Hand-over note: air clamp for a workholding maker

The customer makes fixture clamps and sells them through dealers. Their users load parts from above, so the clamp has to get out of the way. They want a pneumatic swing pull clamp: going down, its arm turns a quarter turn clockwise, seen from above, then pulls straight onto the part. Air also releases it.

**Volume and cost:** 2,000 a year, right-hand only. Works cost up to $80 without the arm.

**Work**
- 133 N at the arm's spindle, 50.8 mm off the axis, at 5 bar.
- At least 12 mm of straight pull. Swing 90° within 5°.
- During the pull, the spindle stays within 1 mm to either side of its spot.
- Arm and tip weigh up to 180 g together, centred at the spindle. A stroke takes about a second.

**What it must fit**
- Fixtures and jam nuts threaded 1-7/8-16 UN; at least 40 mm of thread. The nuts must slide on from either end.
- Existing arms: 11/16 in bore, 5/16-18 UNC screw, set at any angle. They need 16 mm of round shaft when clamped.
- Clamping air: M5 fitting on the side, above the mounting thread. Release air: 1/8 NPT fitting from below.

**Limits**
- 120 mm high when fully down, without the arm. 550 g, because many clamps ride on one pallet.
- Filtered air at 3 to 7 bar. Coolant mist and chips, up to 60 °C.

**Dealers** stock spares for many makes. They want seals in standard sizes, and want to change the sliding seals at the bench without a press.

Valves and throttles stay in the fixture.

---

**What the clamp has to carry**

The arm's 133 N at 50.8 mm bends the shaft with 133 × 50.8 = 6.8 N m. At 7 bar the clamp pulls harder, so strength is checked at the full pull. The worst twist comes when something blocks the arm during the swing; the turning parts are sized for a block in mid-swing only, though the twist is higher near the ends.

**Pull and swing in 120 mm**

1. **One piston drives both motions.** A separate rotary drive would need its own air supply and stop. A cam turns the rod over the upper 14.3 mm of stroke and lets it run straight over the lower 14.5 mm, 28.8 mm in all.

2. **The cam stands inside the rod.** The alternative is a groove outside the rod with a pin in the head. To keep that groove out of the bushing and seal, the body grows by a full stroke: 106.6 + 28.8 = 135 mm, over the limit. A grooved post in a hollow rod adds no height. The stack is 18.5 mm to the cap's floor, 21 for heel and piston, 28.8 stroke, 20 head and 18.3 of rod: 106.6 mm.

3. **The bore is 32 mm.** The arms fix the rod at 17.42 mm over its chrome, ground to 17.4. A 25 mm bore leaves 253 mm², or 127 N at 5 bar, too little even without friction. A 32 mm bore leaves 566 mm²: 283 N at 5 bar and 397 N at 7 bar.

4. **The bushing and a piston ring share the arm's moment.** They stand 44 mm apart when fully down and 30 mm apart at the top of the straight pull, so each carries 152 to 226 N at the rated force. At 7 bar, the full pull without friction would bend the rod with 397 × 50.8 = 20 N m and load each with up to about 680 N. At 5 bar, with friction of 0.2 and 30 N allowed for seals, the arm still gets (283 − 30) / (1 + 2 × 0.2 × 50.8 / 29.9) = 150 N.

**Turning the arm without slack**

5. **Three balls run in three tracks.** A blocked release at 7 bar pushes 563 N, which a 44° helix at 7.02 mm radius turns into 563 × 7.02 / tan 44° = 4.1 N m. That loads each flank with about 380 N. One ball would take three times that and push the post sideways.

6. **The tracks bend instead of turning sharply.** R5 bends between the straights and the helix bring the 180 g arm up to speed gradually. They start 0.6 mm inside the straight pull, where they stray by less than 0.04 mm. Each ball has 0.06 mm to each side in the straights, and 0.024 mm in its seat. That is ±0.7°, or ±0.6 mm at the spindle. The helix gets 0.08 mm to take up lead errors between tracks.

7. **A loose hardened ring backs the balls.** They would dent an aluminium piston. The ring has 0.25 mm of radial room in the piston, so it centres on the balls and they share the load.

8. **A cone-point M5 screw holds the post.** It seats in a dimple and leaves no play when the torque reverses. The post's 6.7 mm neck sees 16 × 4,100 / (π × 6.7³) = 69 MPa in shear.

**A body that passes its own nuts**

9. **The body is aluminium 6061-T6, with head and cylinder in one piece.** In steel the body alone would weigh about 0.5 kg. At 45.4 mm, body and cap pass the nuts; only the thread stands out, to 47.5 mm. The thread is 45.3 mm long.

10. **The bottom is a screwed cap.** It leaves the bore open for honing, and all bores except the rod hole are cut in one chucking. At 7 bar air pushes it off with 0.7 × π/4 × 39² = 836 N. The M38x1 thread engages only about 4.5 mm; with some 2.6 kN from tightening it sees about 13 MPa in shear.

11. **The release port sits 11.4 mm off centre,** because the post takes the middle. About 2 mm of wall remains between them.

12. **The clamping passage slants 10°.** It is 3 mm wide and links the M5 port to the top of the bore. Its line leaves through the open end, which gives the drill's chuck room. A 0.5 mm boss on the piston and a 1 mm heel on the rod keep both air passages open at the stops.

**Materials and making at 2,000 a year**

The $80 aim rules out a casting die: 2,000 pieces a year would have to pay for it, and each casting would still need its threads and bores cut. All six made pieces start as bar.

- **Body:** 6061-T6, turned, port milled, passage drilled, cylinder honed, anodised. The hone needs a run-out under the head, placed beyond the seal's travel.
- **End cap:** 6061-T6, turned and drilled, anodised. Pilot, thread and post seat share one chucking, so they run true.
- **Cam post:** 100Cr6 ground bar, ends turned, tracks milled, induction-hardened and polished, foot ground.
- **Rod:** 16MnCr5, turned, seats milled, cage case-hardened, then ground and chromed. With 20 N m and the 397 N pull from the arm, the hollow shank sees 56 MPa and the O-ring groove at most 112 MPa.
- **Piston:** 6061-T6, turned, pin holes milled.
- **Ball ring:** 100Cr6, turned, hardened through, bore and ends ground.

**Bought parts:** three 15/64 in balls, an M5 × 12 set screw, an oiled bronze bushing, a polyurethane rod seal with wiper against chips, a split acetal guide ring and four nitrile O-rings. At 60 °C these common seal materials serve, which also helps the cost.

**Air lines:** two fittings and no cables.

**Assembly**

1. Press the bushing into the body on a sizing mandrel, then fold in the rod seal.
2. Fit the O-rings, and the guide ring on the piston.
3. Push the post into the cap, clocked by its straight tracks. Tighten the set screw to 3 N m with threadlocker.
4. Stand the rod over the post. The balls go in from the side, 0.3 mm above the cap's rim.
5. Lower the ball ring over them. Screw on the piston with a pin driver to 5 N m, holding the rod in a collet; use threadlocker.
6. Lower the body and screw it onto the cap to 20 N m with threadlocker.
7. Test stroke, angle and leakage at 3 and 7 bar.

For service, a 5 mm pin spanner in the set screw's hole turns the cap. With the body off, the rod seal, piston seal and guide ring are within reach.

**Check against the brief**

| Target | Verdict |
|---|---|
| 133 N at 50.8 mm, 5 bar | Met by calculation: 150 N at the worst height |
| Straight pull 12 mm | Met: 13.9 mm before the tracks start to bend |
| Swing 90° ± 5° | Met: at least 88° with all play against it |
| Spindle within 1 mm to either side | Met over the lower 14.5 − 0.6 = 13.9 mm, more than the 12 mm of pull asked for: about 0.75 mm, bearing play included. In the last 0.6 mm below the swing, where the tracks already bend, it reaches about 1.05 mm |
| 120 mm high | Met: 106.6 mm |
| Mounting thread 40 mm, nuts from either end | Met: 45.3 mm; plain bands 45.4 mm, the nuts' smallest bore 45.9 mm |
| Arm fit, 16 mm of shaft | Met: 18.3 mm, no flats, so any angle |
| M5 and 1/8 NPT ports | Met: M5 on the side, its centre 9 mm above the thread; 1/8 NPT in the bottom |
| 550 g | Met: 460 g specified, the estimated sum of the pieces, to be weighed |
| 3 to 7 bar | To be tested: at 3 bar the swing needs an estimated 145 N of the 170 N available |
| One-second stroke with 180 g | To be tested, with the fixture's throttles |
| Mist, chips, 60 °C | To be tested |
| Standard seals, changed without a press | Met: rod seal 11/16 × 15/16 in, guide ring 32 × 29 × 4 mm, sliding O-ring 26.5 × 3 mm, all fitted by hand; a worn bushing still needs the press and mandrel |
| $80 | Not costed; bar stock and standard bought parts serve it, but all pieces and the assembly must be priced at 2,000 a year before release |

**Weak spots**

- There is no overload release, and that stays open. Near either end of the swing the cam wedges harder, and a blocked arm could mark the ball ring. Where the swing starts, the tracks slant only 6.9°: without friction, a blocked release at 7 bar gives 563 × 7.02 / tan 6.9° = 33 N m, or about 550 MPa in the post's neck, too much for unhardened steel. The clamp needs a device that slips first, or the customer must show that the arms do. The arm must swing freely, and be held while its screws are tightened.
- The cap and piston threads are short, each engaging less than 5 mm.
- The clamping passage leaves only 1.2 mm of wall to the bushing's seat.

design.py (build123d, millimetres) builds the pieces and their assembly, and ends with product, the parts list, where each made piece names the folder of its shop programs. Its other words: bodies: what moves as one, the first standing still; joins: how the copies of a body hold; joints: a tree, each at 0 in the pose drawn; flexible: thin and springy; stops: copies that meet at the end of a range; followers: pushed along until they touch; order: each copy with the way it comes from, and how far; show: about six seconds of the product at work; stands: false if it is held, hung or bolted down; mounted: what a wall, door or bench holds; pushed: stays until it is moved on; yearly: how many are made in a year; spec: the ratings, loads, sizes and flows of such a product; drives: what moves each axis; tools: tool points with their payload.

FILE: design.py
"""Pneumatic swing/pull clamp: threaded body, 32 bore, right-hand swing, rod retracted."""
from math import asin, atan2, cos, degrees, hypot, pi, radians, sin, sqrt, tan

from build123d import *


INCH = 25.4
EDGE = 0.3  # broken edges
LEAD_IN = 1.0  # length of the lead-ins that seals pass
LEAD_RISE = 0.5  # their height, about 27 degrees
FINE_PITCH = 1.0  # cap and rod threads
THREAD_CHAMFER = 0.7
THREAD_ALLOWANCE = 0.1  # off the diameter of their male flanks, for class 6g and the anodising
DRILL_POINT = 140  # carbide drills
JIG_POINT = 118  # HSS drills

# Motion
BORE = 32.0  # honed
PULL_STROKE = 14.5  # straight
SWING_STROKE = 14.3
SWING = 90  # clockwise going down
STROKE = PULL_STROKE + SWING_STROKE

# Outside
BODY_D = 45.4
BODY_L = 72.3
CAP_H = 16.0
HEAD_CHAMFER = 4.7
HEAD_BLEND = 0.6  # on both edges of the chamfer
SEAM_CHAMFER = 0.15
ROD_D = 17.4
ROD_OUT = 18.3
ROD_TIP = 0.4  # eased for the seal's lips
ROD_HOLE_D = 17.8

# Mounting thread, 1-7/8-16 UN-2A; heights from the body's mouth
MOUNT_D = 47.5  # major diameter within class 2A
MOUNT_PITCH = INCH / 16
MOUNT_FROM = 1.8
MOUNT_L = 45.3
MOUNT_DEPTH = 0.95
MOUNT_ROOT = 0.3
MOUNT_BEVEL = (MOUNT_D - BODY_D) / 2

PORT_Z = 56.1
PORT_D = 5.0
PORT_PITCH = 0.8
PORT_CSK = 6.4
PORT_THREAD_L = 6.0
PORT_DEPTH = 9.0
SPOT_D = 12.0
SPOT_DEPTH = 1.2
SPOT_BLEND = 0.2  # round its floor
PASSAGE_D = 3.0  # from the port down into the bore
PASSAGE_R = 13.0  # at its mouth in the bore's end face
PASSAGE_SLANT = 10  # its axis leaves through the middle of the bore, which gives the drill's chuck room

# End cap
PILOT_D = 39.0
PILOT_L = 2.2
PILOT_DEPTH = 4.4  # in the body
PILOT_PLAY = 0.07  # before anodising
CAP_THREAD_D = 38.0  # M38x1
SPIGOT_H = 10.5
SOCKET_DEPTH = 11.0  # in the body
SOCKET_RELIEF_D = 38.4
SOCKET_RELIEF_W = 1.5
RECESS_D = 30.0  # takes the piston's hub
RECESS_DEPTH = 8.0
CAP_L = CAP_H + SPIGOT_H
RECESS_Z = CAP_L - RECESS_DEPTH

# Release port, 1/8-27 NPT to ASME B1.20.1, under the clamping port
NPT_D = 10.18  # major diameter at the bottom face, for the gauge's pitch diameter of 9.49
NPT_MINOR = 8.8  # likewise
NPT_TAPER = 1 / 16  # on diameter
NPT_PITCH = INCH / 27
NPT_ROOT = 0.07  # flat at the thread's root
NPT_DRILL = 8.0
NPT_CSK = 10.6
NPT_OFFSET = 11.4
NPT_TURNS = 9  # a fitting is wrench-tight after 7.4
NPT_DEPTH = 12.5
NPT_PASSAGE_D = 4.0
NPT_THREAD_L = NPT_TURNS * NPT_PITCH
NPT_TAPER_FROM = (NPT_CSK - NPT_MINOR) / (2 - NPT_TAPER)
NPT_TAPER_TO = NPT_THREAD_L + NPT_PITCH

# O-rings, drawn unsqueezed: bore of each, and its groove
STATIC_CORD = 1.5
STATIC_GROOVE_W = 2.1
STATIC_GROOVE_DEPTH = 1.15  # from the bore that it seals in
CAP_ORING = 36
ROD_ORING = 15
POST_ORING = 6.5
PISTON_ORING = 26.5
PISTON_CORD = 3
PISTON_GROOVE_D = 26.8
PISTON_GROOVE_W = 3.9

# Piston; heights from the end of its hub
HUB_D = 29.0
HUB_L = 7.5
PISTON_D = 31.6
PISTON_L = 20.0
STOP_D = 23.0  # boss that meets the head and keeps the air passage open
STOP_H = 0.5
PISTON_GROOVE_Z = 14.3
PISTON_SEAT_D = 17.5  # centres the piston on the rod
PISTON_THREAD_L = 6.5
PISTON_RELIEF_D = 25.4
PISTON_RELIEF_W = 1.5
PIN_HOLE_D = 2.5  # two in the crown, for a tubular pin driver
PIN_HOLE_R = 11.0
PIN_HOLE_DEPTH = 2.5
WEAR_Z = 8.9
WEAR_ID = 29.0
WEAR_W = 4.0
WEAR_PLAY = 0.1  # before anodising
WEAR_SIDE_PLAY = 0.2
WEAR_GAP = 1.5

# Rod: heel, threaded flange, ball cage and shank; heights from the heel, which stops on the cap
HEEL_D = 17.0
HEEL_H = 1.0  # keeps the release passage open
ROD_THREAD_D = 25.0  # M25x1
ROD_THREAD_L = 6.0
CAGE_D = 19.7
CAGE_L = 8.6
CAGE_ROOT = 0.5  # radius at the flange
BALL_SEAT_D = 6.0
BALL_SEAT_R = 6.7  # centre of the seat's round floor, whose lip keeps the ball out of the cavity
BALL_SEAT_MOUTH = 7.0
ROD_GROOVE_Z = 17.0
CAVITY_D = 12.4
CAVITY_DEPTH = 44.0
ARM_THREAD_D = 7.94  # 5/16-18 UNC, for the arm's screw
ARM_PITCH = INCH / 18
ARM_DRILL = 6.6
ARM_CSK = 8.6
ARM_THREAD_L = 16.0
ARM_DEPTH = 21.0
CAGE_Z = HEEL_H + ROD_THREAD_L
BALL_Z = CAGE_Z + CAGE_L / 2
SHOULDER_Z = CAGE_Z + CAGE_L
ROD_Z = RECESS_Z
ROD_L = CAP_H + BODY_L + ROD_OUT - ROD_Z
PISTON_CORE_D = ROD_THREAD_D - FINE_PITCH
PISTON_CORE_DEPTH = SHOULDER_Z - HEEL_H

# Balls, and the ring that floats round them so that they share the load
BALL_D = 5.953  # 15/64 in
BALL_COUNT = 3
RING_ID = 20.0  # paired with the post, 0.06 to 0.1 over its size across the balls
RING_OD = 23.5
RING_END_PLAY = 0.2
RING_L = CAGE_L - RING_END_PLAY
BALL_CIRCLE_R = (RING_ID - BALL_D) / 2

# Cam post; heights from its foot
POST_SEAT_D = 9.0
POST_SEAT_Z = 4.5  # the seat's floor above the clamp's bottom
FOOT_D = 8.96
FOOT_L = 13.5  # the shoulder above it stands on the cap
POST_D = 12.0
POST_L = 56.5
POST_CHAMFER = 0.5
POST_TIP = 1.0  # leads into the rod
POST_GROOVE_Z = 9.0
POST_Z = RECESS_Z - FOOT_L

# Ball tracks: a gothic arch along a straight, a bend, a helix, a bend and a straight
FLANK_R = 3.2
FLOOR_R = 2.5
CONTACT_ANGLE = 45  # of a loaded ball, from the floor
TRACK_PLAY = 0.06  # to each side in the straights; with the seat's, the rod turns 0.7 degrees each way
HELIX_PLAY = 0.08  # takes up the lead error between the three helices
BEND_R = 5.0  # unrolled at the ball circle
BEND_OVERLAP = 0.6  # past each end of the swing, where a bend strays less than the play
TRACK_RUN_ON = 1.0  # below the lowest ball position
TRACK_RUN_OUT = 5.0
TRACK_DEPTH = POST_D / 2 - BALL_CIRCLE_R + FLANK_R
TRACK_Z = ROD_Z + BALL_Z - POST_Z
CAM_FROM = PULL_STROKE - BEND_OVERLAP
CAM_RISE = SWING_STROKE + 2 * BEND_OVERLAP
CAM_RUN = radians(SWING) * BALL_CIRCLE_R
HELIX_ANGLE = atan2(CAM_RUN - 2 * BEND_R, CAM_RISE) + asin(2 * BEND_R / hypot(CAM_RUN - 2 * BEND_R, CAM_RISE))  # radians
BEND_L = BEND_R * sin(HELIX_ANGLE)

# Post screw, ISO 4027 M5x12: its cone seats in the dimple under any one track, and holds the post against turning and lifting
SCREW_D = 5
SCREW_PITCH = 0.8
SCREW_L = 12
SCREW_TIP_D = 1.25
SCREW_KEY = 2.5
SCREW_KEY_DEPTH = 3.0
SCREW_Z = 9.5
SCREW_ANGLE = 135
SCREW_MOUTH_D = 5.2  # also takes a 5 mm pin spanner
SCREW_MOUTH_DEPTH = 6.0
DIMPLE_APEX_R = 2.3  # from the post's axis
SCREW_TIP_R = DIMPLE_APEX_R + SCREW_TIP_D / 2
SCREW_CONE_L = (SCREW_D - SCREW_TIP_D) / 2
BALL_ANGLE = SCREW_ANGLE - SWING / 2  # of the first ball, clamped

# Head: sleeve bearing 11/16 x 13/16 x 1/2 in, seal 11/16 x 15/16 in
BUSH_ID = 17.49  # as fitted, 0.07 over the chromed rod: the press closes its free 17.53 onto a sizing mandrel
BUSH_SEAT_D = 20.64
BUSH_PRESS = 0.04
BUSH_L = 12.7
BUSH_SINK = 0.2
SEAL_GROOVE_D = 23.8
SEAL_GROOVE_W = 4.4
SEAL_H = 4.2
SEAL_SQUEEZE = 0.3  # at each lip
SEAL_BEVEL = 0.5
SEAL_CUP_W = 1.5
WIPER_H = 1.2
HEAD_LIP = 1.3
HONE_RELIEF_D = 32.4  # the hone's run-out under the head, past the piston seal's travel
HONE_RELIEF_W = 1.5
HONE_RELIEF_RAMP = 0.5
BORE_DEPTH = ROD_Z + HEEL_H + PISTON_L + STROKE - CAP_H
BUSH_TOP = BORE_DEPTH + BUSH_SINK + BUSH_L
SEAL_TOP = BODY_L - HEAD_LIP
PASSAGE_L = (PORT_Z - BORE_DEPTH) / cos(radians(PASSAGE_SLANT))


def point_length(d, angle=DRILL_POINT):
    """Length of a drill's point."""
    return d / 2 / tan(radians(angle / 2))


def radial(angle):
    """The level direction at an angle about Z."""
    return [cos(radians(angle)), sin(radians(angle)), 0]


def half_section(outline):
    """The sketch of a turned shape about Z, from its corners as (diameter, z)."""
    with BuildSketch(Plane.XZ, mode=Mode.PRIVATE) as section:
        with BuildLine():
            Polyline([(d / 2, z) for d, z in outline], close=True)
        make_face()
    return section.sketch


def groove(inner, outer, z, width):
    """The sketch of a square groove that starts at z."""
    return half_section([(inner, z), (outer, z), (outer, z + width), (inner, z + width)])


def drilled(d, depth, angle=DRILL_POINT):
    """The room of a blind hole, from z = 0 along +Z."""
    with BuildPart(mode=Mode.PRIVATE) as hole:
        revolve(half_section([(0, 0), (d, 0), (d, depth), (0, depth + point_length(d, angle))]))
    return hole.part


def tapped(d, length, drill, depth, countersink):
    """The room of a countersunk, blind tapped hole, from z = 0 along +Z."""
    with BuildPart(mode=Mode.PRIVATE) as hole:
        revolve(half_section([(0, 0), (countersink, 0), (d, (countersink - d) / 2), (d, length),
                              (drill, length), (drill, depth), (0, depth + point_length(drill))]))
    return hole.part


def swing_at(lift):
    """The cam law: the rod's angle at a lift above the clamped position."""
    def aside(s):
        bent = min(s, BEND_L)
        return BEND_R - sqrt(BEND_R ** 2 - bent ** 2) + (s - bent) * tan(HELIX_ANGLE)

    up = min(max(lift - CAM_FROM, 0), CAM_RISE)
    return degrees((aside(up) if up < CAM_RISE / 2 else CAM_RUN - aside(CAM_RISE - up)) / BALL_CIRCLE_R)


def play_at(lift):
    """The ball's side play, which changes along the bends."""
    into = min(max(min(lift - CAM_FROM, CAM_FROM + CAM_RISE - lift) / BEND_L, 0), 1)
    return TRACK_PLAY + (HELIX_PLAY - TRACK_PLAY) * into


def track_plane(lift):
    """The plane square to the first track at the ball's centre, with x outward; below the stroke it curves out of the post."""
    def centre(s):
        radius = BALL_CIRCLE_R + TRACK_DEPTH * (max(-s - TRACK_RUN_ON, 0) / TRACK_RUN_OUT) ** 2
        return Vector(radius, 0, TRACK_Z + s).rotate(Axis.Z, swing_at(s) - SWING / 2)

    at, along = centre(lift), (centre(lift + 0.01) - centre(lift - 0.01)).normalized()
    outward = Vector(at.X, at.Y, 0)
    return Plane(at, x_dir=outward - along * outward.dot(along), z_dir=along)


def track_lifts(step):
    """Even steps from the track's run-out to past the post's top."""
    first, last = -TRACK_RUN_ON - TRACK_RUN_OUT - 1, POST_L - TRACK_Z + 0.5
    return [first + k * step for k in range(round((last - first) / step) + 1)]


def flank_point(angle, play, off=0.0):
    """In the track's plane: the point of its +y flank at an angle from the floor, or one that stands off it."""
    spare, contact, reach = FLANK_R - BALL_D / 2, radians(CONTACT_ANGLE), FLANK_R - off
    return spare * cos(contact) - reach * cos(radians(angle)), play - spare * sin(contact) + reach * sin(radians(angle))


def floor_angle(play):
    """Where the flanks run into the round floor."""
    return degrees(asin(-flank_point(0, play)[1] / (FLANK_R - FLOOR_R)))


def track_section(play):
    """Two hollow flanks that hug the ball, and a floor that clears it."""
    (x, y), (mid_x, mid_y), (rim_x, rim_y) = (flank_point(angle, play) for angle in (floor_angle(play), CONTACT_ANGLE, 80))
    floor = flank_point(floor_angle(play), play, FLOOR_R)[0] - FLOOR_R
    with BuildSketch(mode=Mode.PRIVATE) as section:
        with BuildLine():
            ThreePointArc((rim_x, -rim_y), (mid_x, -mid_y), (x, -y))
            ThreePointArc((x, -y), (floor, 0), (x, y))
            ThreePointArc((x, y), (mid_x, mid_y), (rim_x, rim_y))
            Polyline((rim_x, rim_y), (0.5, 0), (rim_x, -rim_y))
        make_face()
    return section.face().outer_wire()


def ball_track():
    """The room of one track."""
    return Solid.make_loft([track_plane(lift) * track_section(play_at(lift)) for lift in track_lifts(0.5)])


def mount_turn():
    """The room of one turn of the mounting thread."""
    root, over = MOUNT_D / 2 - MOUNT_DEPTH, MOUNT_DEPTH + 0.1
    half = MOUNT_ROOT / 2 + over * tan(radians(30))
    with BuildPart(mode=Mode.PRIVATE) as turn:
        with BuildLine() as path:
            Helix(MOUNT_PITCH, MOUNT_PITCH, root)
        with BuildSketch(Plane.XZ):
            Polygon((root, -MOUNT_ROOT / 2), (root + over, -half), (root + over, half), (root, MOUNT_ROOT / 2), align=None)
        sweep(path=path.line, is_frenet=True)
    return turn.part


def port_turn(z):
    """The room of the turn of the release port's taper thread that starts at z."""
    root, over = (NPT_D - NPT_TAPER * z) / 2, (NPT_D - NPT_MINOR) / 2 + 0.02
    half = NPT_ROOT / 2 + over * tan(radians(30))
    with BuildPart(mode=Mode.PRIVATE) as turn:
        with BuildLine() as path:
            Helix(NPT_PITCH, NPT_PITCH, root, center=(0, 0, z), cone_angle=-degrees(atan2(NPT_TAPER, 2)))
        with BuildSketch(Plane.XZ):
            Polygon((root, z - NPT_ROOT / 2), (root, z + NPT_ROOT / 2), (root - over, z + half), (root - over, z - half), align=None)
        sweep(path=path.line, is_frenet=True)
    return turn.part


def passage_mouth():
    """The plane square to the clamping passage at its mouth, facing the port."""
    return Plane(Location((0, -PASSAGE_R, BORE_DEPTH), (PASSAGE_SLANT, 0, 0)))


def make_body():
    mount_to, run_out = MOUNT_FROM + MOUNT_L, BORE_DEPTH - HONE_RELIEF_W
    spot_face = Plane((0, SPOT_DEPTH - BODY_D / 2, PORT_Z), x_dir=(1, 0, 0), z_dir=(0, 1, 0))
    turn = mount_turn()
    with BuildPart() as spot:
        Cylinder(SPOT_D / 2, 2 * SPOT_DEPTH, align=(Align.CENTER, Align.CENTER, Align.MAX))
        fillet(spot.edges().sort_by(Axis.Z)[-1], SPOT_BLEND)
    with BuildPart() as body:
        revolve(half_section([
            (0, 0), (BODY_D - 2 * SEAM_CHAMFER, 0), (BODY_D, SEAM_CHAMFER),
            (BODY_D, MOUNT_FROM - MOUNT_BEVEL), (MOUNT_D, MOUNT_FROM), (MOUNT_D, mount_to), (BODY_D, mount_to + MOUNT_BEVEL),
            (BODY_D, BODY_L - HEAD_CHAMFER), (BODY_D - 2 * HEAD_CHAMFER, BODY_L), (0, BODY_L)]))
        fillet(body.edges().filter_by(GeomType.CIRCLE).sort_by(Axis.Z)[-2:], HEAD_BLEND)
        # Pilot, cap thread, cylinder, bushing seat and rod hole
        revolve(half_section([
            (0, 0), (PILOT_D + 2 * LEAD_RISE, 0), (PILOT_D, LEAD_IN), (PILOT_D, PILOT_DEPTH),
            (CAP_THREAD_D, PILOT_DEPTH + (PILOT_D - CAP_THREAD_D) / 2), (CAP_THREAD_D, SOCKET_DEPTH),
            (BORE + 2 * LEAD_RISE, SOCKET_DEPTH), (BORE, SOCKET_DEPTH + LEAD_IN), (BORE, run_out),
            (HONE_RELIEF_D, run_out + HONE_RELIEF_RAMP), (HONE_RELIEF_D, BORE_DEPTH),
            (BUSH_SEAT_D + 2 * EDGE, BORE_DEPTH), (BUSH_SEAT_D, BORE_DEPTH + EDGE), (BUSH_SEAT_D, BUSH_TOP),
            (ROD_HOLE_D, BUSH_TOP), (ROD_HOLE_D, BODY_L - SEAM_CHAMFER), (ROD_HOLE_D + 2 * SEAM_CHAMFER, BODY_L),
            (0, BODY_L)]), mode=Mode.SUBTRACT)
        revolve(groove(BORE, SOCKET_RELIEF_D, SOCKET_DEPTH - SOCKET_RELIEF_W, SOCKET_RELIEF_W), mode=Mode.SUBTRACT)
        revolve(groove(ROD_D, SEAL_GROOVE_D, SEAL_TOP - SEAL_GROOVE_W, SEAL_GROOVE_W), mode=Mode.SUBTRACT)
        # Clamping port and its passage
        add(spot_face * spot.part, mode=Mode.SUBTRACT)
        add(spot_face * tapped(PORT_D, PORT_THREAD_L, PORT_D - PORT_PITCH, PORT_DEPTH, PORT_CSK), mode=Mode.SUBTRACT)
        add(passage_mouth().offset(-PASSAGE_D) * drilled(PASSAGE_D, PASSAGE_D + PASSAGE_L, JIG_POINT), mode=Mode.SUBTRACT)
        # Mounting thread
        with Locations([(0, 0, k * MOUNT_PITCH) for k in range(int((mount_to + MOUNT_BEVEL) / MOUNT_PITCH) + 1)]):
            add(turn, mode=Mode.SUBTRACT)
    return body.part


def make_end_cap():
    pilot, groove_d = PILOT_D - PILOT_PLAY, PILOT_D - 2 * STATIC_GROOVE_DEPTH
    groove_z = CAP_H + PILOT_L
    screw_mouth = Rot(0, 0, SCREW_ANGLE) * Pos(BODY_D / 2, 0, SCREW_Z) * Rot(0, -90, 0)
    turns = [port_turn(k * NPT_PITCH) for k in range(NPT_TURNS)]
    with BuildPart() as port:
        revolve(half_section([
            (0, 0), (NPT_CSK, 0), *[(NPT_MINOR - NPT_TAPER * z, z) for z in (NPT_TAPER_FROM, NPT_TAPER_TO)],
            (NPT_DRILL, NPT_TAPER_TO), (NPT_DRILL, NPT_DEPTH), (0, NPT_DEPTH + point_length(NPT_DRILL))]))
    with BuildPart() as cap:
        revolve(half_section([
            (0, 0), (BODY_D - 2 * EDGE, 0), (BODY_D, EDGE), (BODY_D, CAP_H - SEAM_CHAMFER), (BODY_D - 2 * SEAM_CHAMFER, CAP_H),
            (pilot, CAP_H), (pilot, groove_z), (CAP_THREAD_D, groove_z),
            (CAP_THREAD_D, CAP_L - THREAD_CHAMFER), (CAP_THREAD_D - 2 * THREAD_CHAMFER, CAP_L), (0, CAP_L)]))
        revolve(groove(groove_d, PILOT_D, groove_z, STATIC_GROOVE_W), mode=Mode.SUBTRACT)
        # Recess and post seat
        revolve(half_section([
            (0, CAP_L), (RECESS_D + 2 * EDGE, CAP_L), (RECESS_D, CAP_L - EDGE), (RECESS_D, RECESS_Z),
            (POST_SEAT_D + 2 * LEAD_RISE, RECESS_Z), (POST_SEAT_D, RECESS_Z - LEAD_IN), (POST_SEAT_D, POST_SEAT_Z), (0, POST_SEAT_Z)]),
            mode=Mode.SUBTRACT)
        # Release port and its passage
        with Locations((0, -NPT_OFFSET)):
            for room in (port.part, *turns):
                add(room, mode=Mode.SUBTRACT)
        with Locations((0, -NPT_OFFSET, RECESS_Z)):
            Hole(NPT_PASSAGE_D / 2)
        # Post screw: its mouth, and its thread through to the seat
        add(screw_mouth * drilled(SCREW_MOUTH_D, SCREW_MOUTH_DEPTH, JIG_POINT), mode=Mode.SUBTRACT)
        add(screw_mouth * drilled(SCREW_D, BODY_D / 2, JIG_POINT), mode=Mode.SUBTRACT)
    return cap.part


def make_cam_post():
    track = ball_track()
    with BuildPart() as post:
        revolve(half_section([
            (0, 0), (FOOT_D - 2 * POST_CHAMFER, 0), (FOOT_D, POST_CHAMFER), (FOOT_D, FOOT_L),
            (POST_D - 2 * EDGE, FOOT_L), (POST_D, FOOT_L + EDGE), (POST_D, POST_L - POST_TIP), (POST_D - 2 * POST_TIP, POST_L), (0, POST_L)]))
        revolve(groove(POST_SEAT_D - 2 * STATIC_GROOVE_DEPTH, POST_SEAT_D, POST_GROOVE_Z, STATIC_GROOVE_W), mode=Mode.SUBTRACT)
        # Each track, with a dimple under the middle of its helix
        with PolarLocations(0, BALL_COUNT):
            add(track, mode=Mode.SUBTRACT)
            with Locations(Plane((DIMPLE_APEX_R, 0, SCREW_Z - POST_Z), z_dir=(1, 0, 0))):
                Cone(0, SCREW_D / 2, SCREW_D / 2, align=(Align.CENTER, Align.CENTER, Align.MIN), mode=Mode.SUBTRACT)
    return post.part


def ball_seat():
    """The room of one seat, from the rod's axis along +Z."""
    lead = (BALL_SEAT_MOUTH - BALL_SEAT_D) / 2
    with BuildPart(mode=Mode.PRIVATE) as seat:
        revolve(half_section([(0, BALL_SEAT_R), (BALL_SEAT_D, BALL_SEAT_R), (BALL_SEAT_D, CAGE_D / 2 - lead),
                              (BALL_SEAT_MOUTH + 2 * lead, CAGE_D / 2 + lead), (0, CAGE_D / 2 + lead)]))
        with Locations((0, 0, BALL_SEAT_R)):
            Sphere(BALL_SEAT_D / 2, arc_size2=0, align=None)
    return seat.part


def make_rod():
    seat, flange_end = ball_seat(), ROD_THREAD_D - 2 * THREAD_CHAMFER
    with BuildPart() as rod:
        revolve(half_section([
            (0, 0), (HEEL_D, 0), (HEEL_D + HEEL_H, HEEL_H), (flange_end, HEEL_H), (ROD_THREAD_D, HEEL_H + THREAD_CHAMFER),
            (ROD_THREAD_D, CAGE_Z - THREAD_CHAMFER), (flange_end, CAGE_Z), (CAGE_D, CAGE_Z),
            (CAGE_D, SHOULDER_Z - SEAM_CHAMFER), (CAGE_D - 2 * SEAM_CHAMFER, SHOULDER_Z), (ROD_D, SHOULDER_Z),
            (ROD_D, ROD_L - ROD_TIP), (ROD_D - ROD_TIP, ROD_L), (0, ROD_L)]))
        flange_top = rod.edges().filter_by(GeomType.CIRCLE).filter_by_position(Axis.Z, CAGE_Z - EDGE, CAGE_Z + EDGE)
        fillet(flange_top.sort_by(SortBy.RADIUS)[0], CAGE_ROOT)
        revolve(groove(PISTON_SEAT_D - 2 * STATIC_GROOVE_DEPTH, PISTON_SEAT_D, ROD_GROOVE_Z, STATIC_GROOVE_W), mode=Mode.SUBTRACT)
        # Cavity for the cam post, and the ball seats
        add(drilled(CAVITY_D, CAVITY_DEPTH), mode=Mode.SUBTRACT)
        chamfer(rod.edges().filter_by(GeomType.CIRCLE).group_by(Axis.Z)[0].sort_by(SortBy.RADIUS)[0], EDGE)
        with PolarLocations(0, BALL_COUNT):
            add(Plane((0, 0, BALL_Z), z_dir=(1, 0, 0)) * seat, mode=Mode.SUBTRACT)
        # Thread for the arm's screw
        add(Pos(0, 0, ROD_L) * Rot(180, 0, 0) * tapped(ARM_THREAD_D, ARM_THREAD_L, ARM_DRILL, ARM_DEPTH, ARM_CSK), mode=Mode.SUBTRACT)
    return rod.part


def make_piston():
    crown = PISTON_L - STOP_H
    with BuildPart() as piston:
        revolve(half_section([
            (0, 0), (HUB_D - 2 * EDGE, 0), (HUB_D, EDGE), (HUB_D, HUB_L),
            (PISTON_D - 2 * EDGE, HUB_L), (PISTON_D, HUB_L + EDGE), (PISTON_D, crown - EDGE), (PISTON_D - 2 * EDGE, crown),
            (STOP_D + 2 * STOP_H, crown), (STOP_D, PISTON_L), (0, PISTON_L)]))
        # Thread, room for the ball ring, and the seat on the rod
        revolve(half_section([
            (0, 0), (ROD_THREAD_D + 2 * EDGE, 0), (ROD_THREAD_D, EDGE), (ROD_THREAD_D, PISTON_THREAD_L),
            (PISTON_CORE_D, PISTON_THREAD_L), (PISTON_CORE_D, PISTON_CORE_DEPTH),
            (PISTON_SEAT_D + 2 * LEAD_RISE, PISTON_CORE_DEPTH), (PISTON_SEAT_D, PISTON_CORE_DEPTH + LEAD_IN),
            (PISTON_SEAT_D, PISTON_L - SEAM_CHAMFER), (PISTON_SEAT_D + 2 * SEAM_CHAMFER, PISTON_L), (0, PISTON_L)]), mode=Mode.SUBTRACT)
        revolve(groove(PISTON_SEAT_D, PISTON_RELIEF_D, PISTON_THREAD_L, PISTON_RELIEF_W), mode=Mode.SUBTRACT)
        revolve(groove(WEAR_ID, BORE, WEAR_Z, WEAR_W + WEAR_SIDE_PLAY), mode=Mode.SUBTRACT)
        revolve(groove(PISTON_GROOVE_D, BORE, PISTON_GROOVE_Z, PISTON_GROOVE_W), mode=Mode.SUBTRACT)
        with Locations((0, 0, PISTON_L)), PolarLocations(PIN_HOLE_R, 2):
            Hole(PIN_HOLE_D / 2, PIN_HOLE_DEPTH)
    return piston.part


def sleeve(inner, outer, length):
    with BuildPart() as tube:
        with BuildSketch():
            Circle(outer / 2)
            Circle(inner / 2, mode=Mode.SUBTRACT)
        extrude(amount=length)
        chamfer(tube.edges().filter_by(GeomType.CIRCLE), EDGE)
    return tube.part


def make_ball_ring():
    """Hardened backing, so that the balls don't dent the piston."""
    return sleeve(RING_ID, RING_OD, RING_L)


def make_rod_bushing():
    return sleeve(BUSH_ID, BUSH_SEAT_D + BUSH_PRESS, BUSH_L)


def make_rod_seal():
    """A U-cup that opens toward the air, with a wiping lip at its heel."""
    inner, outer, lip = ROD_D, SEAL_GROOVE_D, 2 * SEAL_SQUEEZE
    middle, waist = (inner + outer) / 2, SEAL_H / 2
    with BuildPart() as seal:
        revolve(half_section([
            (inner - lip, SEAL_BEVEL), (inner + SEAL_BEVEL, 0), (outer - SEAL_BEVEL, 0), (outer + lip, SEAL_BEVEL),
            (outer, waist), (outer, SEAL_H), (inner - lip, SEAL_H),
            (inner + SEAL_SQUEEZE, SEAL_H - WIPER_H), (inner + SEAL_SQUEEZE, waist)]))
        revolve(half_section([(middle - SEAL_CUP_W, 0), (middle + SEAL_CUP_W, 0),
                              (middle + SEAL_BEVEL, waist), (middle - SEAL_BEVEL, waist)]), mode=Mode.SUBTRACT)
        revolve(half_section([(inner + SEAL_BEVEL, SEAL_H), (inner + WIPER_H, SEAL_H - WIPER_H / 2),
                              (inner + 2 * WIPER_H, SEAL_H)]), mode=Mode.SUBTRACT)
    return seal.part


def make_wear_ring():
    with BuildPart() as ring:
        with BuildSketch():
            Circle((BORE - WEAR_PLAY) / 2)
            Circle(WEAR_ID / 2, mode=Mode.SUBTRACT)
            Rectangle(BORE, WEAR_GAP, align=(Align.MIN, Align.CENTER), mode=Mode.SUBTRACT)
        extrude(amount=WEAR_W)
    return ring.part


def make_o_ring(bore, cord):
    with BuildPart() as ring:
        Torus((bore + cord) / 2, cord / 2)
    return ring.part


def make_ball():
    with BuildPart() as ball:
        Sphere(BALL_D / 2)
    return ball.part


def make_post_screw():
    with BuildPart() as screw:
        revolve(half_section([(0, 0), (SCREW_TIP_D, 0), (SCREW_D, SCREW_CONE_L), (SCREW_D, SCREW_L - EDGE),
                              (SCREW_D - 2 * EDGE, SCREW_L), (0, SCREW_L)]))
        with BuildSketch(Plane.XY.offset(SCREW_L)):
            RegularPolygon(SCREW_KEY / 2, 6, major_radius=False)
        extrude(amount=-SCREW_KEY_DEPTH, mode=Mode.SUBTRACT)
    return screw.part


if __name__ == "__main__":
    on_body = Location((0, 0, CAP_H))
    on_post = Location((0, 0, POST_Z), (0, 0, SCREW_ANGLE))
    on_rod = Location((0, 0, ROD_Z), (0, 0, BALL_ANGLE))
    on_piston = on_rod * Pos(0, 0, HEEL_H)
    ball = make_ball()
    assembly = Compound(children=[
        on_body * make_body(),  # Body-1
        Location((0, 0, 0)) * make_end_cap(),  # End cap-1
        on_post * make_cam_post(),  # Cam post-1
        on_post * Location((SCREW_TIP_R, 0, SCREW_Z - POST_Z), (0, 90, 0)) * make_post_screw(),  # Post screw-1
        on_post * Pos(0, 0, POST_GROOVE_Z + STATIC_GROOVE_W / 2) * make_o_ring(POST_ORING, STATIC_CORD),  # Post O-ring-1
        on_body * Pos(0, 0, PILOT_L + STATIC_GROOVE_W / 2) * make_o_ring(CAP_ORING, STATIC_CORD),  # Cap O-ring-1
        on_body * Pos(0, 0, BUSH_TOP - BUSH_L) * make_rod_bushing(),  # Rod bushing-1
        on_body * Pos(0, 0, SEAL_TOP - SEAL_H) * make_rod_seal(),  # Rod seal-1
        on_rod * make_rod(),  # Rod-1
        on_piston * make_piston(),  # Piston-1
        on_rod * Pos(0, 0, CAGE_Z) * make_ball_ring(),  # Ball ring-1
        *[on_rod * Pos(0, 0, BALL_Z) * seat * ball for seat in PolarLocations(BALL_CIRCLE_R, BALL_COUNT)],  # Ball
        on_rod * Pos(0, 0, ROD_GROOVE_Z + STATIC_GROOVE_W / 2) * make_o_ring(ROD_ORING, STATIC_CORD),  # Rod O-ring-1
        on_piston * Pos(0, 0, PISTON_GROOVE_Z + PISTON_GROOVE_W / 2) * make_o_ring(PISTON_ORING, PISTON_CORD),  # Piston seal-1
        on_piston * Pos(0, 0, WEAR_Z + WEAR_SIDE_PLAY / 2) * make_wear_ring(),  # Wear ring-1
    ])

UP, DOWN = [0, 0, 1], [0, 0, -1]
RATED_BAR, MOST_BAR = 5, 7
CLAMP_FORCE, ARM_REACH = 133, 50.8  # rating with the standard arm, which is sold apart
PULL_PER_BAR = 0.1 * pi / 4 * (BORE ** 2 - ROD_D ** 2)  # newtons
ROD_TOP = ROD_Z + ROD_L
BALLS = [f"Ball-{k + 1}" for k in range(BALL_COUNT)]

product = {
    "name": "Pneumatic swing/pull clamp",
    "yearly": 2000,
    "pieces": {
        "Body": {"folder": "body", "material": "aluminium 6061-T6", "finish": "#b3242c anodised aluminium",
                 "threads": [{"male": False, "d": CAP_THREAD_D, "pitch": FINE_PITCH,
                              "from": [0, 0, PILOT_DEPTH], "to": [0, 0, SOCKET_DEPTH - SOCKET_RELIEF_W]}]},
        "End cap": {"folder": "end_cap", "material": "aluminium 6061-T6", "finish": "#b3242c anodised aluminium",
                    "threads": [{"male": True, "d": CAP_THREAD_D, "pitch": FINE_PITCH,
                                 "from": [0, 0, CAP_L], "to": [0, 0, CAP_H + PILOT_L + STATIC_GROOVE_W]}]},
        "Cam post": {"folder": "cam_post", "material": "bearing steel 100Cr6", "finish": "steel"},
        "Rod": {"folder": "rod", "material": "case-hardening steel 16MnCr5", "finish": "chrome",
                "threads": [{"male": True, "d": ROD_THREAD_D, "pitch": FINE_PITCH, "from": [0, 0, HEEL_H], "to": [0, 0, CAGE_Z]}]},
        "Piston": {"folder": "piston", "material": "aluminium 6061-T6", "finish": "aluminium",
                   "threads": [{"male": False, "d": ROD_THREAD_D, "pitch": FINE_PITCH, "from": [0, 0, 0], "to": [0, 0, PISTON_THREAD_L]}]},
        "Ball ring": {"folder": "ball_ring", "material": "bearing steel 100Cr6", "finish": "steel"},
        "Ball": {"bought": f"BALL {BALL_D}"},
        "Post screw": {"bought": f"cone point set screw ISO 4027 M{SCREW_D} x {SCREW_L}, 45H", "material": "alloy steel 42CrMo4",
                       "finish": "blackened steel", "grams": 1.2,
                       "threads": [{"male": True, "d": SCREW_D, "pitch": SCREW_PITCH, "from": [0, 0, SCREW_L], "to": [0, 0, SCREW_CONE_L]}]},
        "Rod bushing": {"bought": "oiled sleeve bushing SAE 841, 11/16 x 13/16 x 1/2 in", "material": "sintered bronze",
                        "finish": "bronze", "grams": 8},
        "Rod seal": {"bought": "pneumatic rod seal with wiper, polyurethane, 11/16 x 15/16 in", "material": "TPU",
                     "finish": "black rubber", "grams": 0.9},
        "Wear ring": {"bought": "split piston guide ring 32 x 29 x 4", "material": "acetal (POM)",
                      "finish": "white plastic", "grams": 0.8, "flexible": True},
        "Piston seal": {"bought": f"ORING {PISTON_ORING}x{PISTON_CORD}", "material": "rubber NBR"},
        "Cap O-ring": {"bought": f"ORING {CAP_ORING}x{STATIC_CORD}", "material": "rubber NBR"},
        "Rod O-ring": {"bought": f"ORING {ROD_ORING}x{STATIC_CORD}", "material": "rubber NBR"},
        "Post O-ring": {"bought": f"ORING {POST_ORING}x{STATIC_CORD}", "material": "rubber NBR"},
    },
    "bodies": {
        "cylinder": ["Body-1", "End cap-1", "Cam post-1", "Post screw-1", "Post O-ring-1", "Cap O-ring-1", "Rod bushing-1", "Rod seal-1"],
        "piston rings": ["Piston seal-1", "Wear ring-1"],
        "plunger": ["Rod-1", "Piston-1", "Ball ring-1", *BALLS, "Rod O-ring-1"],
    },
    "joins": [["Rod bushing-1", "Body-1", "press"]],
    "joints": [
        {"name": "stroke", "type": "slide", "on": "cylinder", "moves": "piston rings",
         "at": [0, 0, ROD_Z + BALL_Z], "axis": UP, "range": [0, STROKE]},
        {"name": "swing", "type": "hinge", "on": "piston rings", "moves": "plunger",
         "at": [0, 0, ROD_Z + BALL_Z], "axis": UP, "range": [0, SWING]},
    ],
    "stops": [{"joint": "stroke", "at": 0, "between": ["Rod-1", "End cap-1"]},
              {"joint": "stroke", "at": STROKE, "between": ["Piston-1", "Body-1"]}],
    "followers": [{"joint": "swing", "between": [name, "Cam post-1"], "pushed": True} for name in BALLS],
    # Air at 3 to 7 bar is the only supply: the side port clamps, the bottom port releases. No cables, boards or sensors.
    "drives": [{"joint": "stroke", "by": ["Body-1", "Piston seal-1"], "rated": round(RATED_BAR * PULL_PER_BAR),
                "peak": round(MOST_BAR * PULL_PER_BAR), "speed": 29, "brake": False}],
    # The arm is sold apart and left off: 100 g of arm and 80 g of load stand at the standard arm's spindle
    "tools": [{"on": "Rod-1", "at": [ARM_REACH, 0, ROD_TOP], "payload_kg": 0.18}],
    "order": [
        {"group": "post", "steps": [
            {"put": ["Cam post-1"]},
            {"put": ["Post O-ring-1"], "from": DOWN, "travel": 15}]},
        {"group": "rod", "steps": [
            {"put": ["Rod-1"]},
            {"put": ["Rod O-ring-1"], "from": UP, "travel": 75}]},
        {"group": "piston", "steps": [
            {"put": ["Piston-1"]},
            {"put": ["Piston seal-1"], "from": UP, "travel": 10},
            {"put": ["Wear ring-1"], "from": DOWN, "travel": 20}]},
        {"group": "barrel", "steps": [
            {"put": ["Body-1"]},
            {"put": ["Rod bushing-1"], "from": DOWN, "travel": 70},  # on a shouldered mandrel that sizes its bore; then plug-gauged
            {"put": ["Rod seal-1"], "from": UP, "travel": 10}]},
        {"put": ["End cap-1"]},
        {"put": ["Cap O-ring-1"], "from": UP, "travel": 15},
        {"put": ["@post"], "from": UP, "travel": 30},  # gripped and clocked by its three straight tracks, down on its shoulder
        {"put": ["Post screw-1"], "from": radial(SCREW_ANGLE), "travel": 35},  # 3 N m, with threadlocker
        {"put": ["@rod"], "from": UP, "travel": 50},  # down on its heel, the greased seats facing the tracks
        *[{"put": [name], "from": radial(BALL_ANGLE + 360 * k / BALL_COUNT), "travel": 20} for k, name in enumerate(BALLS)],
        {"put": ["Ball ring-1"], "from": UP, "travel": 85},
        {"put": ["@piston"], "from": UP, "travel": 90},  # on the cage's shoulder, 5 N m against a collet on the rod, with threadlocker
        {"put": ["@barrel"], "from": UP, "travel": 95},  # greased; on the cap's shoulder, 20 N m, with threadlocker
    ],
    "show": [
        {"move": {"stroke": PULL_STROKE}, "seconds": 1.2, "steady": True},
        *[{"move": {"stroke": PULL_STROKE + SWING_STROKE * k / 20}, "seconds": 0.1, "steady": True}
          for k in [*range(1, 21), *range(19, -1, -1)]],
        {"move": {"stroke": 0}, "seconds": 1.2, "steady": True},
    ],
    "stands": False,
    "mounted": ["Body-1"],
    "spec": {
        "grams": 460,
        "size": [MOUNT_D, MOUNT_D, ROD_TOP],
        "mates": [["Body-1", "1-7/8-16"], ["Body-1", "M5"], ["End cap-1", "1/8 NPT"], ["Rod-1", "5/16-18"]],
        "loads": [{"on": "Rod-1", "newtons": CLAMP_FORCE, "way": UP, "at": [ARM_REACH, 0, ROD_TOP]},
                  {"in": "Body-1", "bar": MOST_BAR}],
        "flows": [
            {"of": "air", "bar": MOST_BAR, "bore": 2.5, "in": [0, 2 * SPOT_DEPTH - BODY_D / 2, CAP_H + PORT_Z],
             "out": [0, -PASSAGE_R, CAP_H + BORE_DEPTH - 3]},
            {"of": "air", "bar": MOST_BAR, "bore": 2.5, "in": [0, -NPT_OFFSET, 1],
             "out": [0, -NPT_OFFSET, RECESS_Z + HEEL_H / 2]},
        ],
    },
}
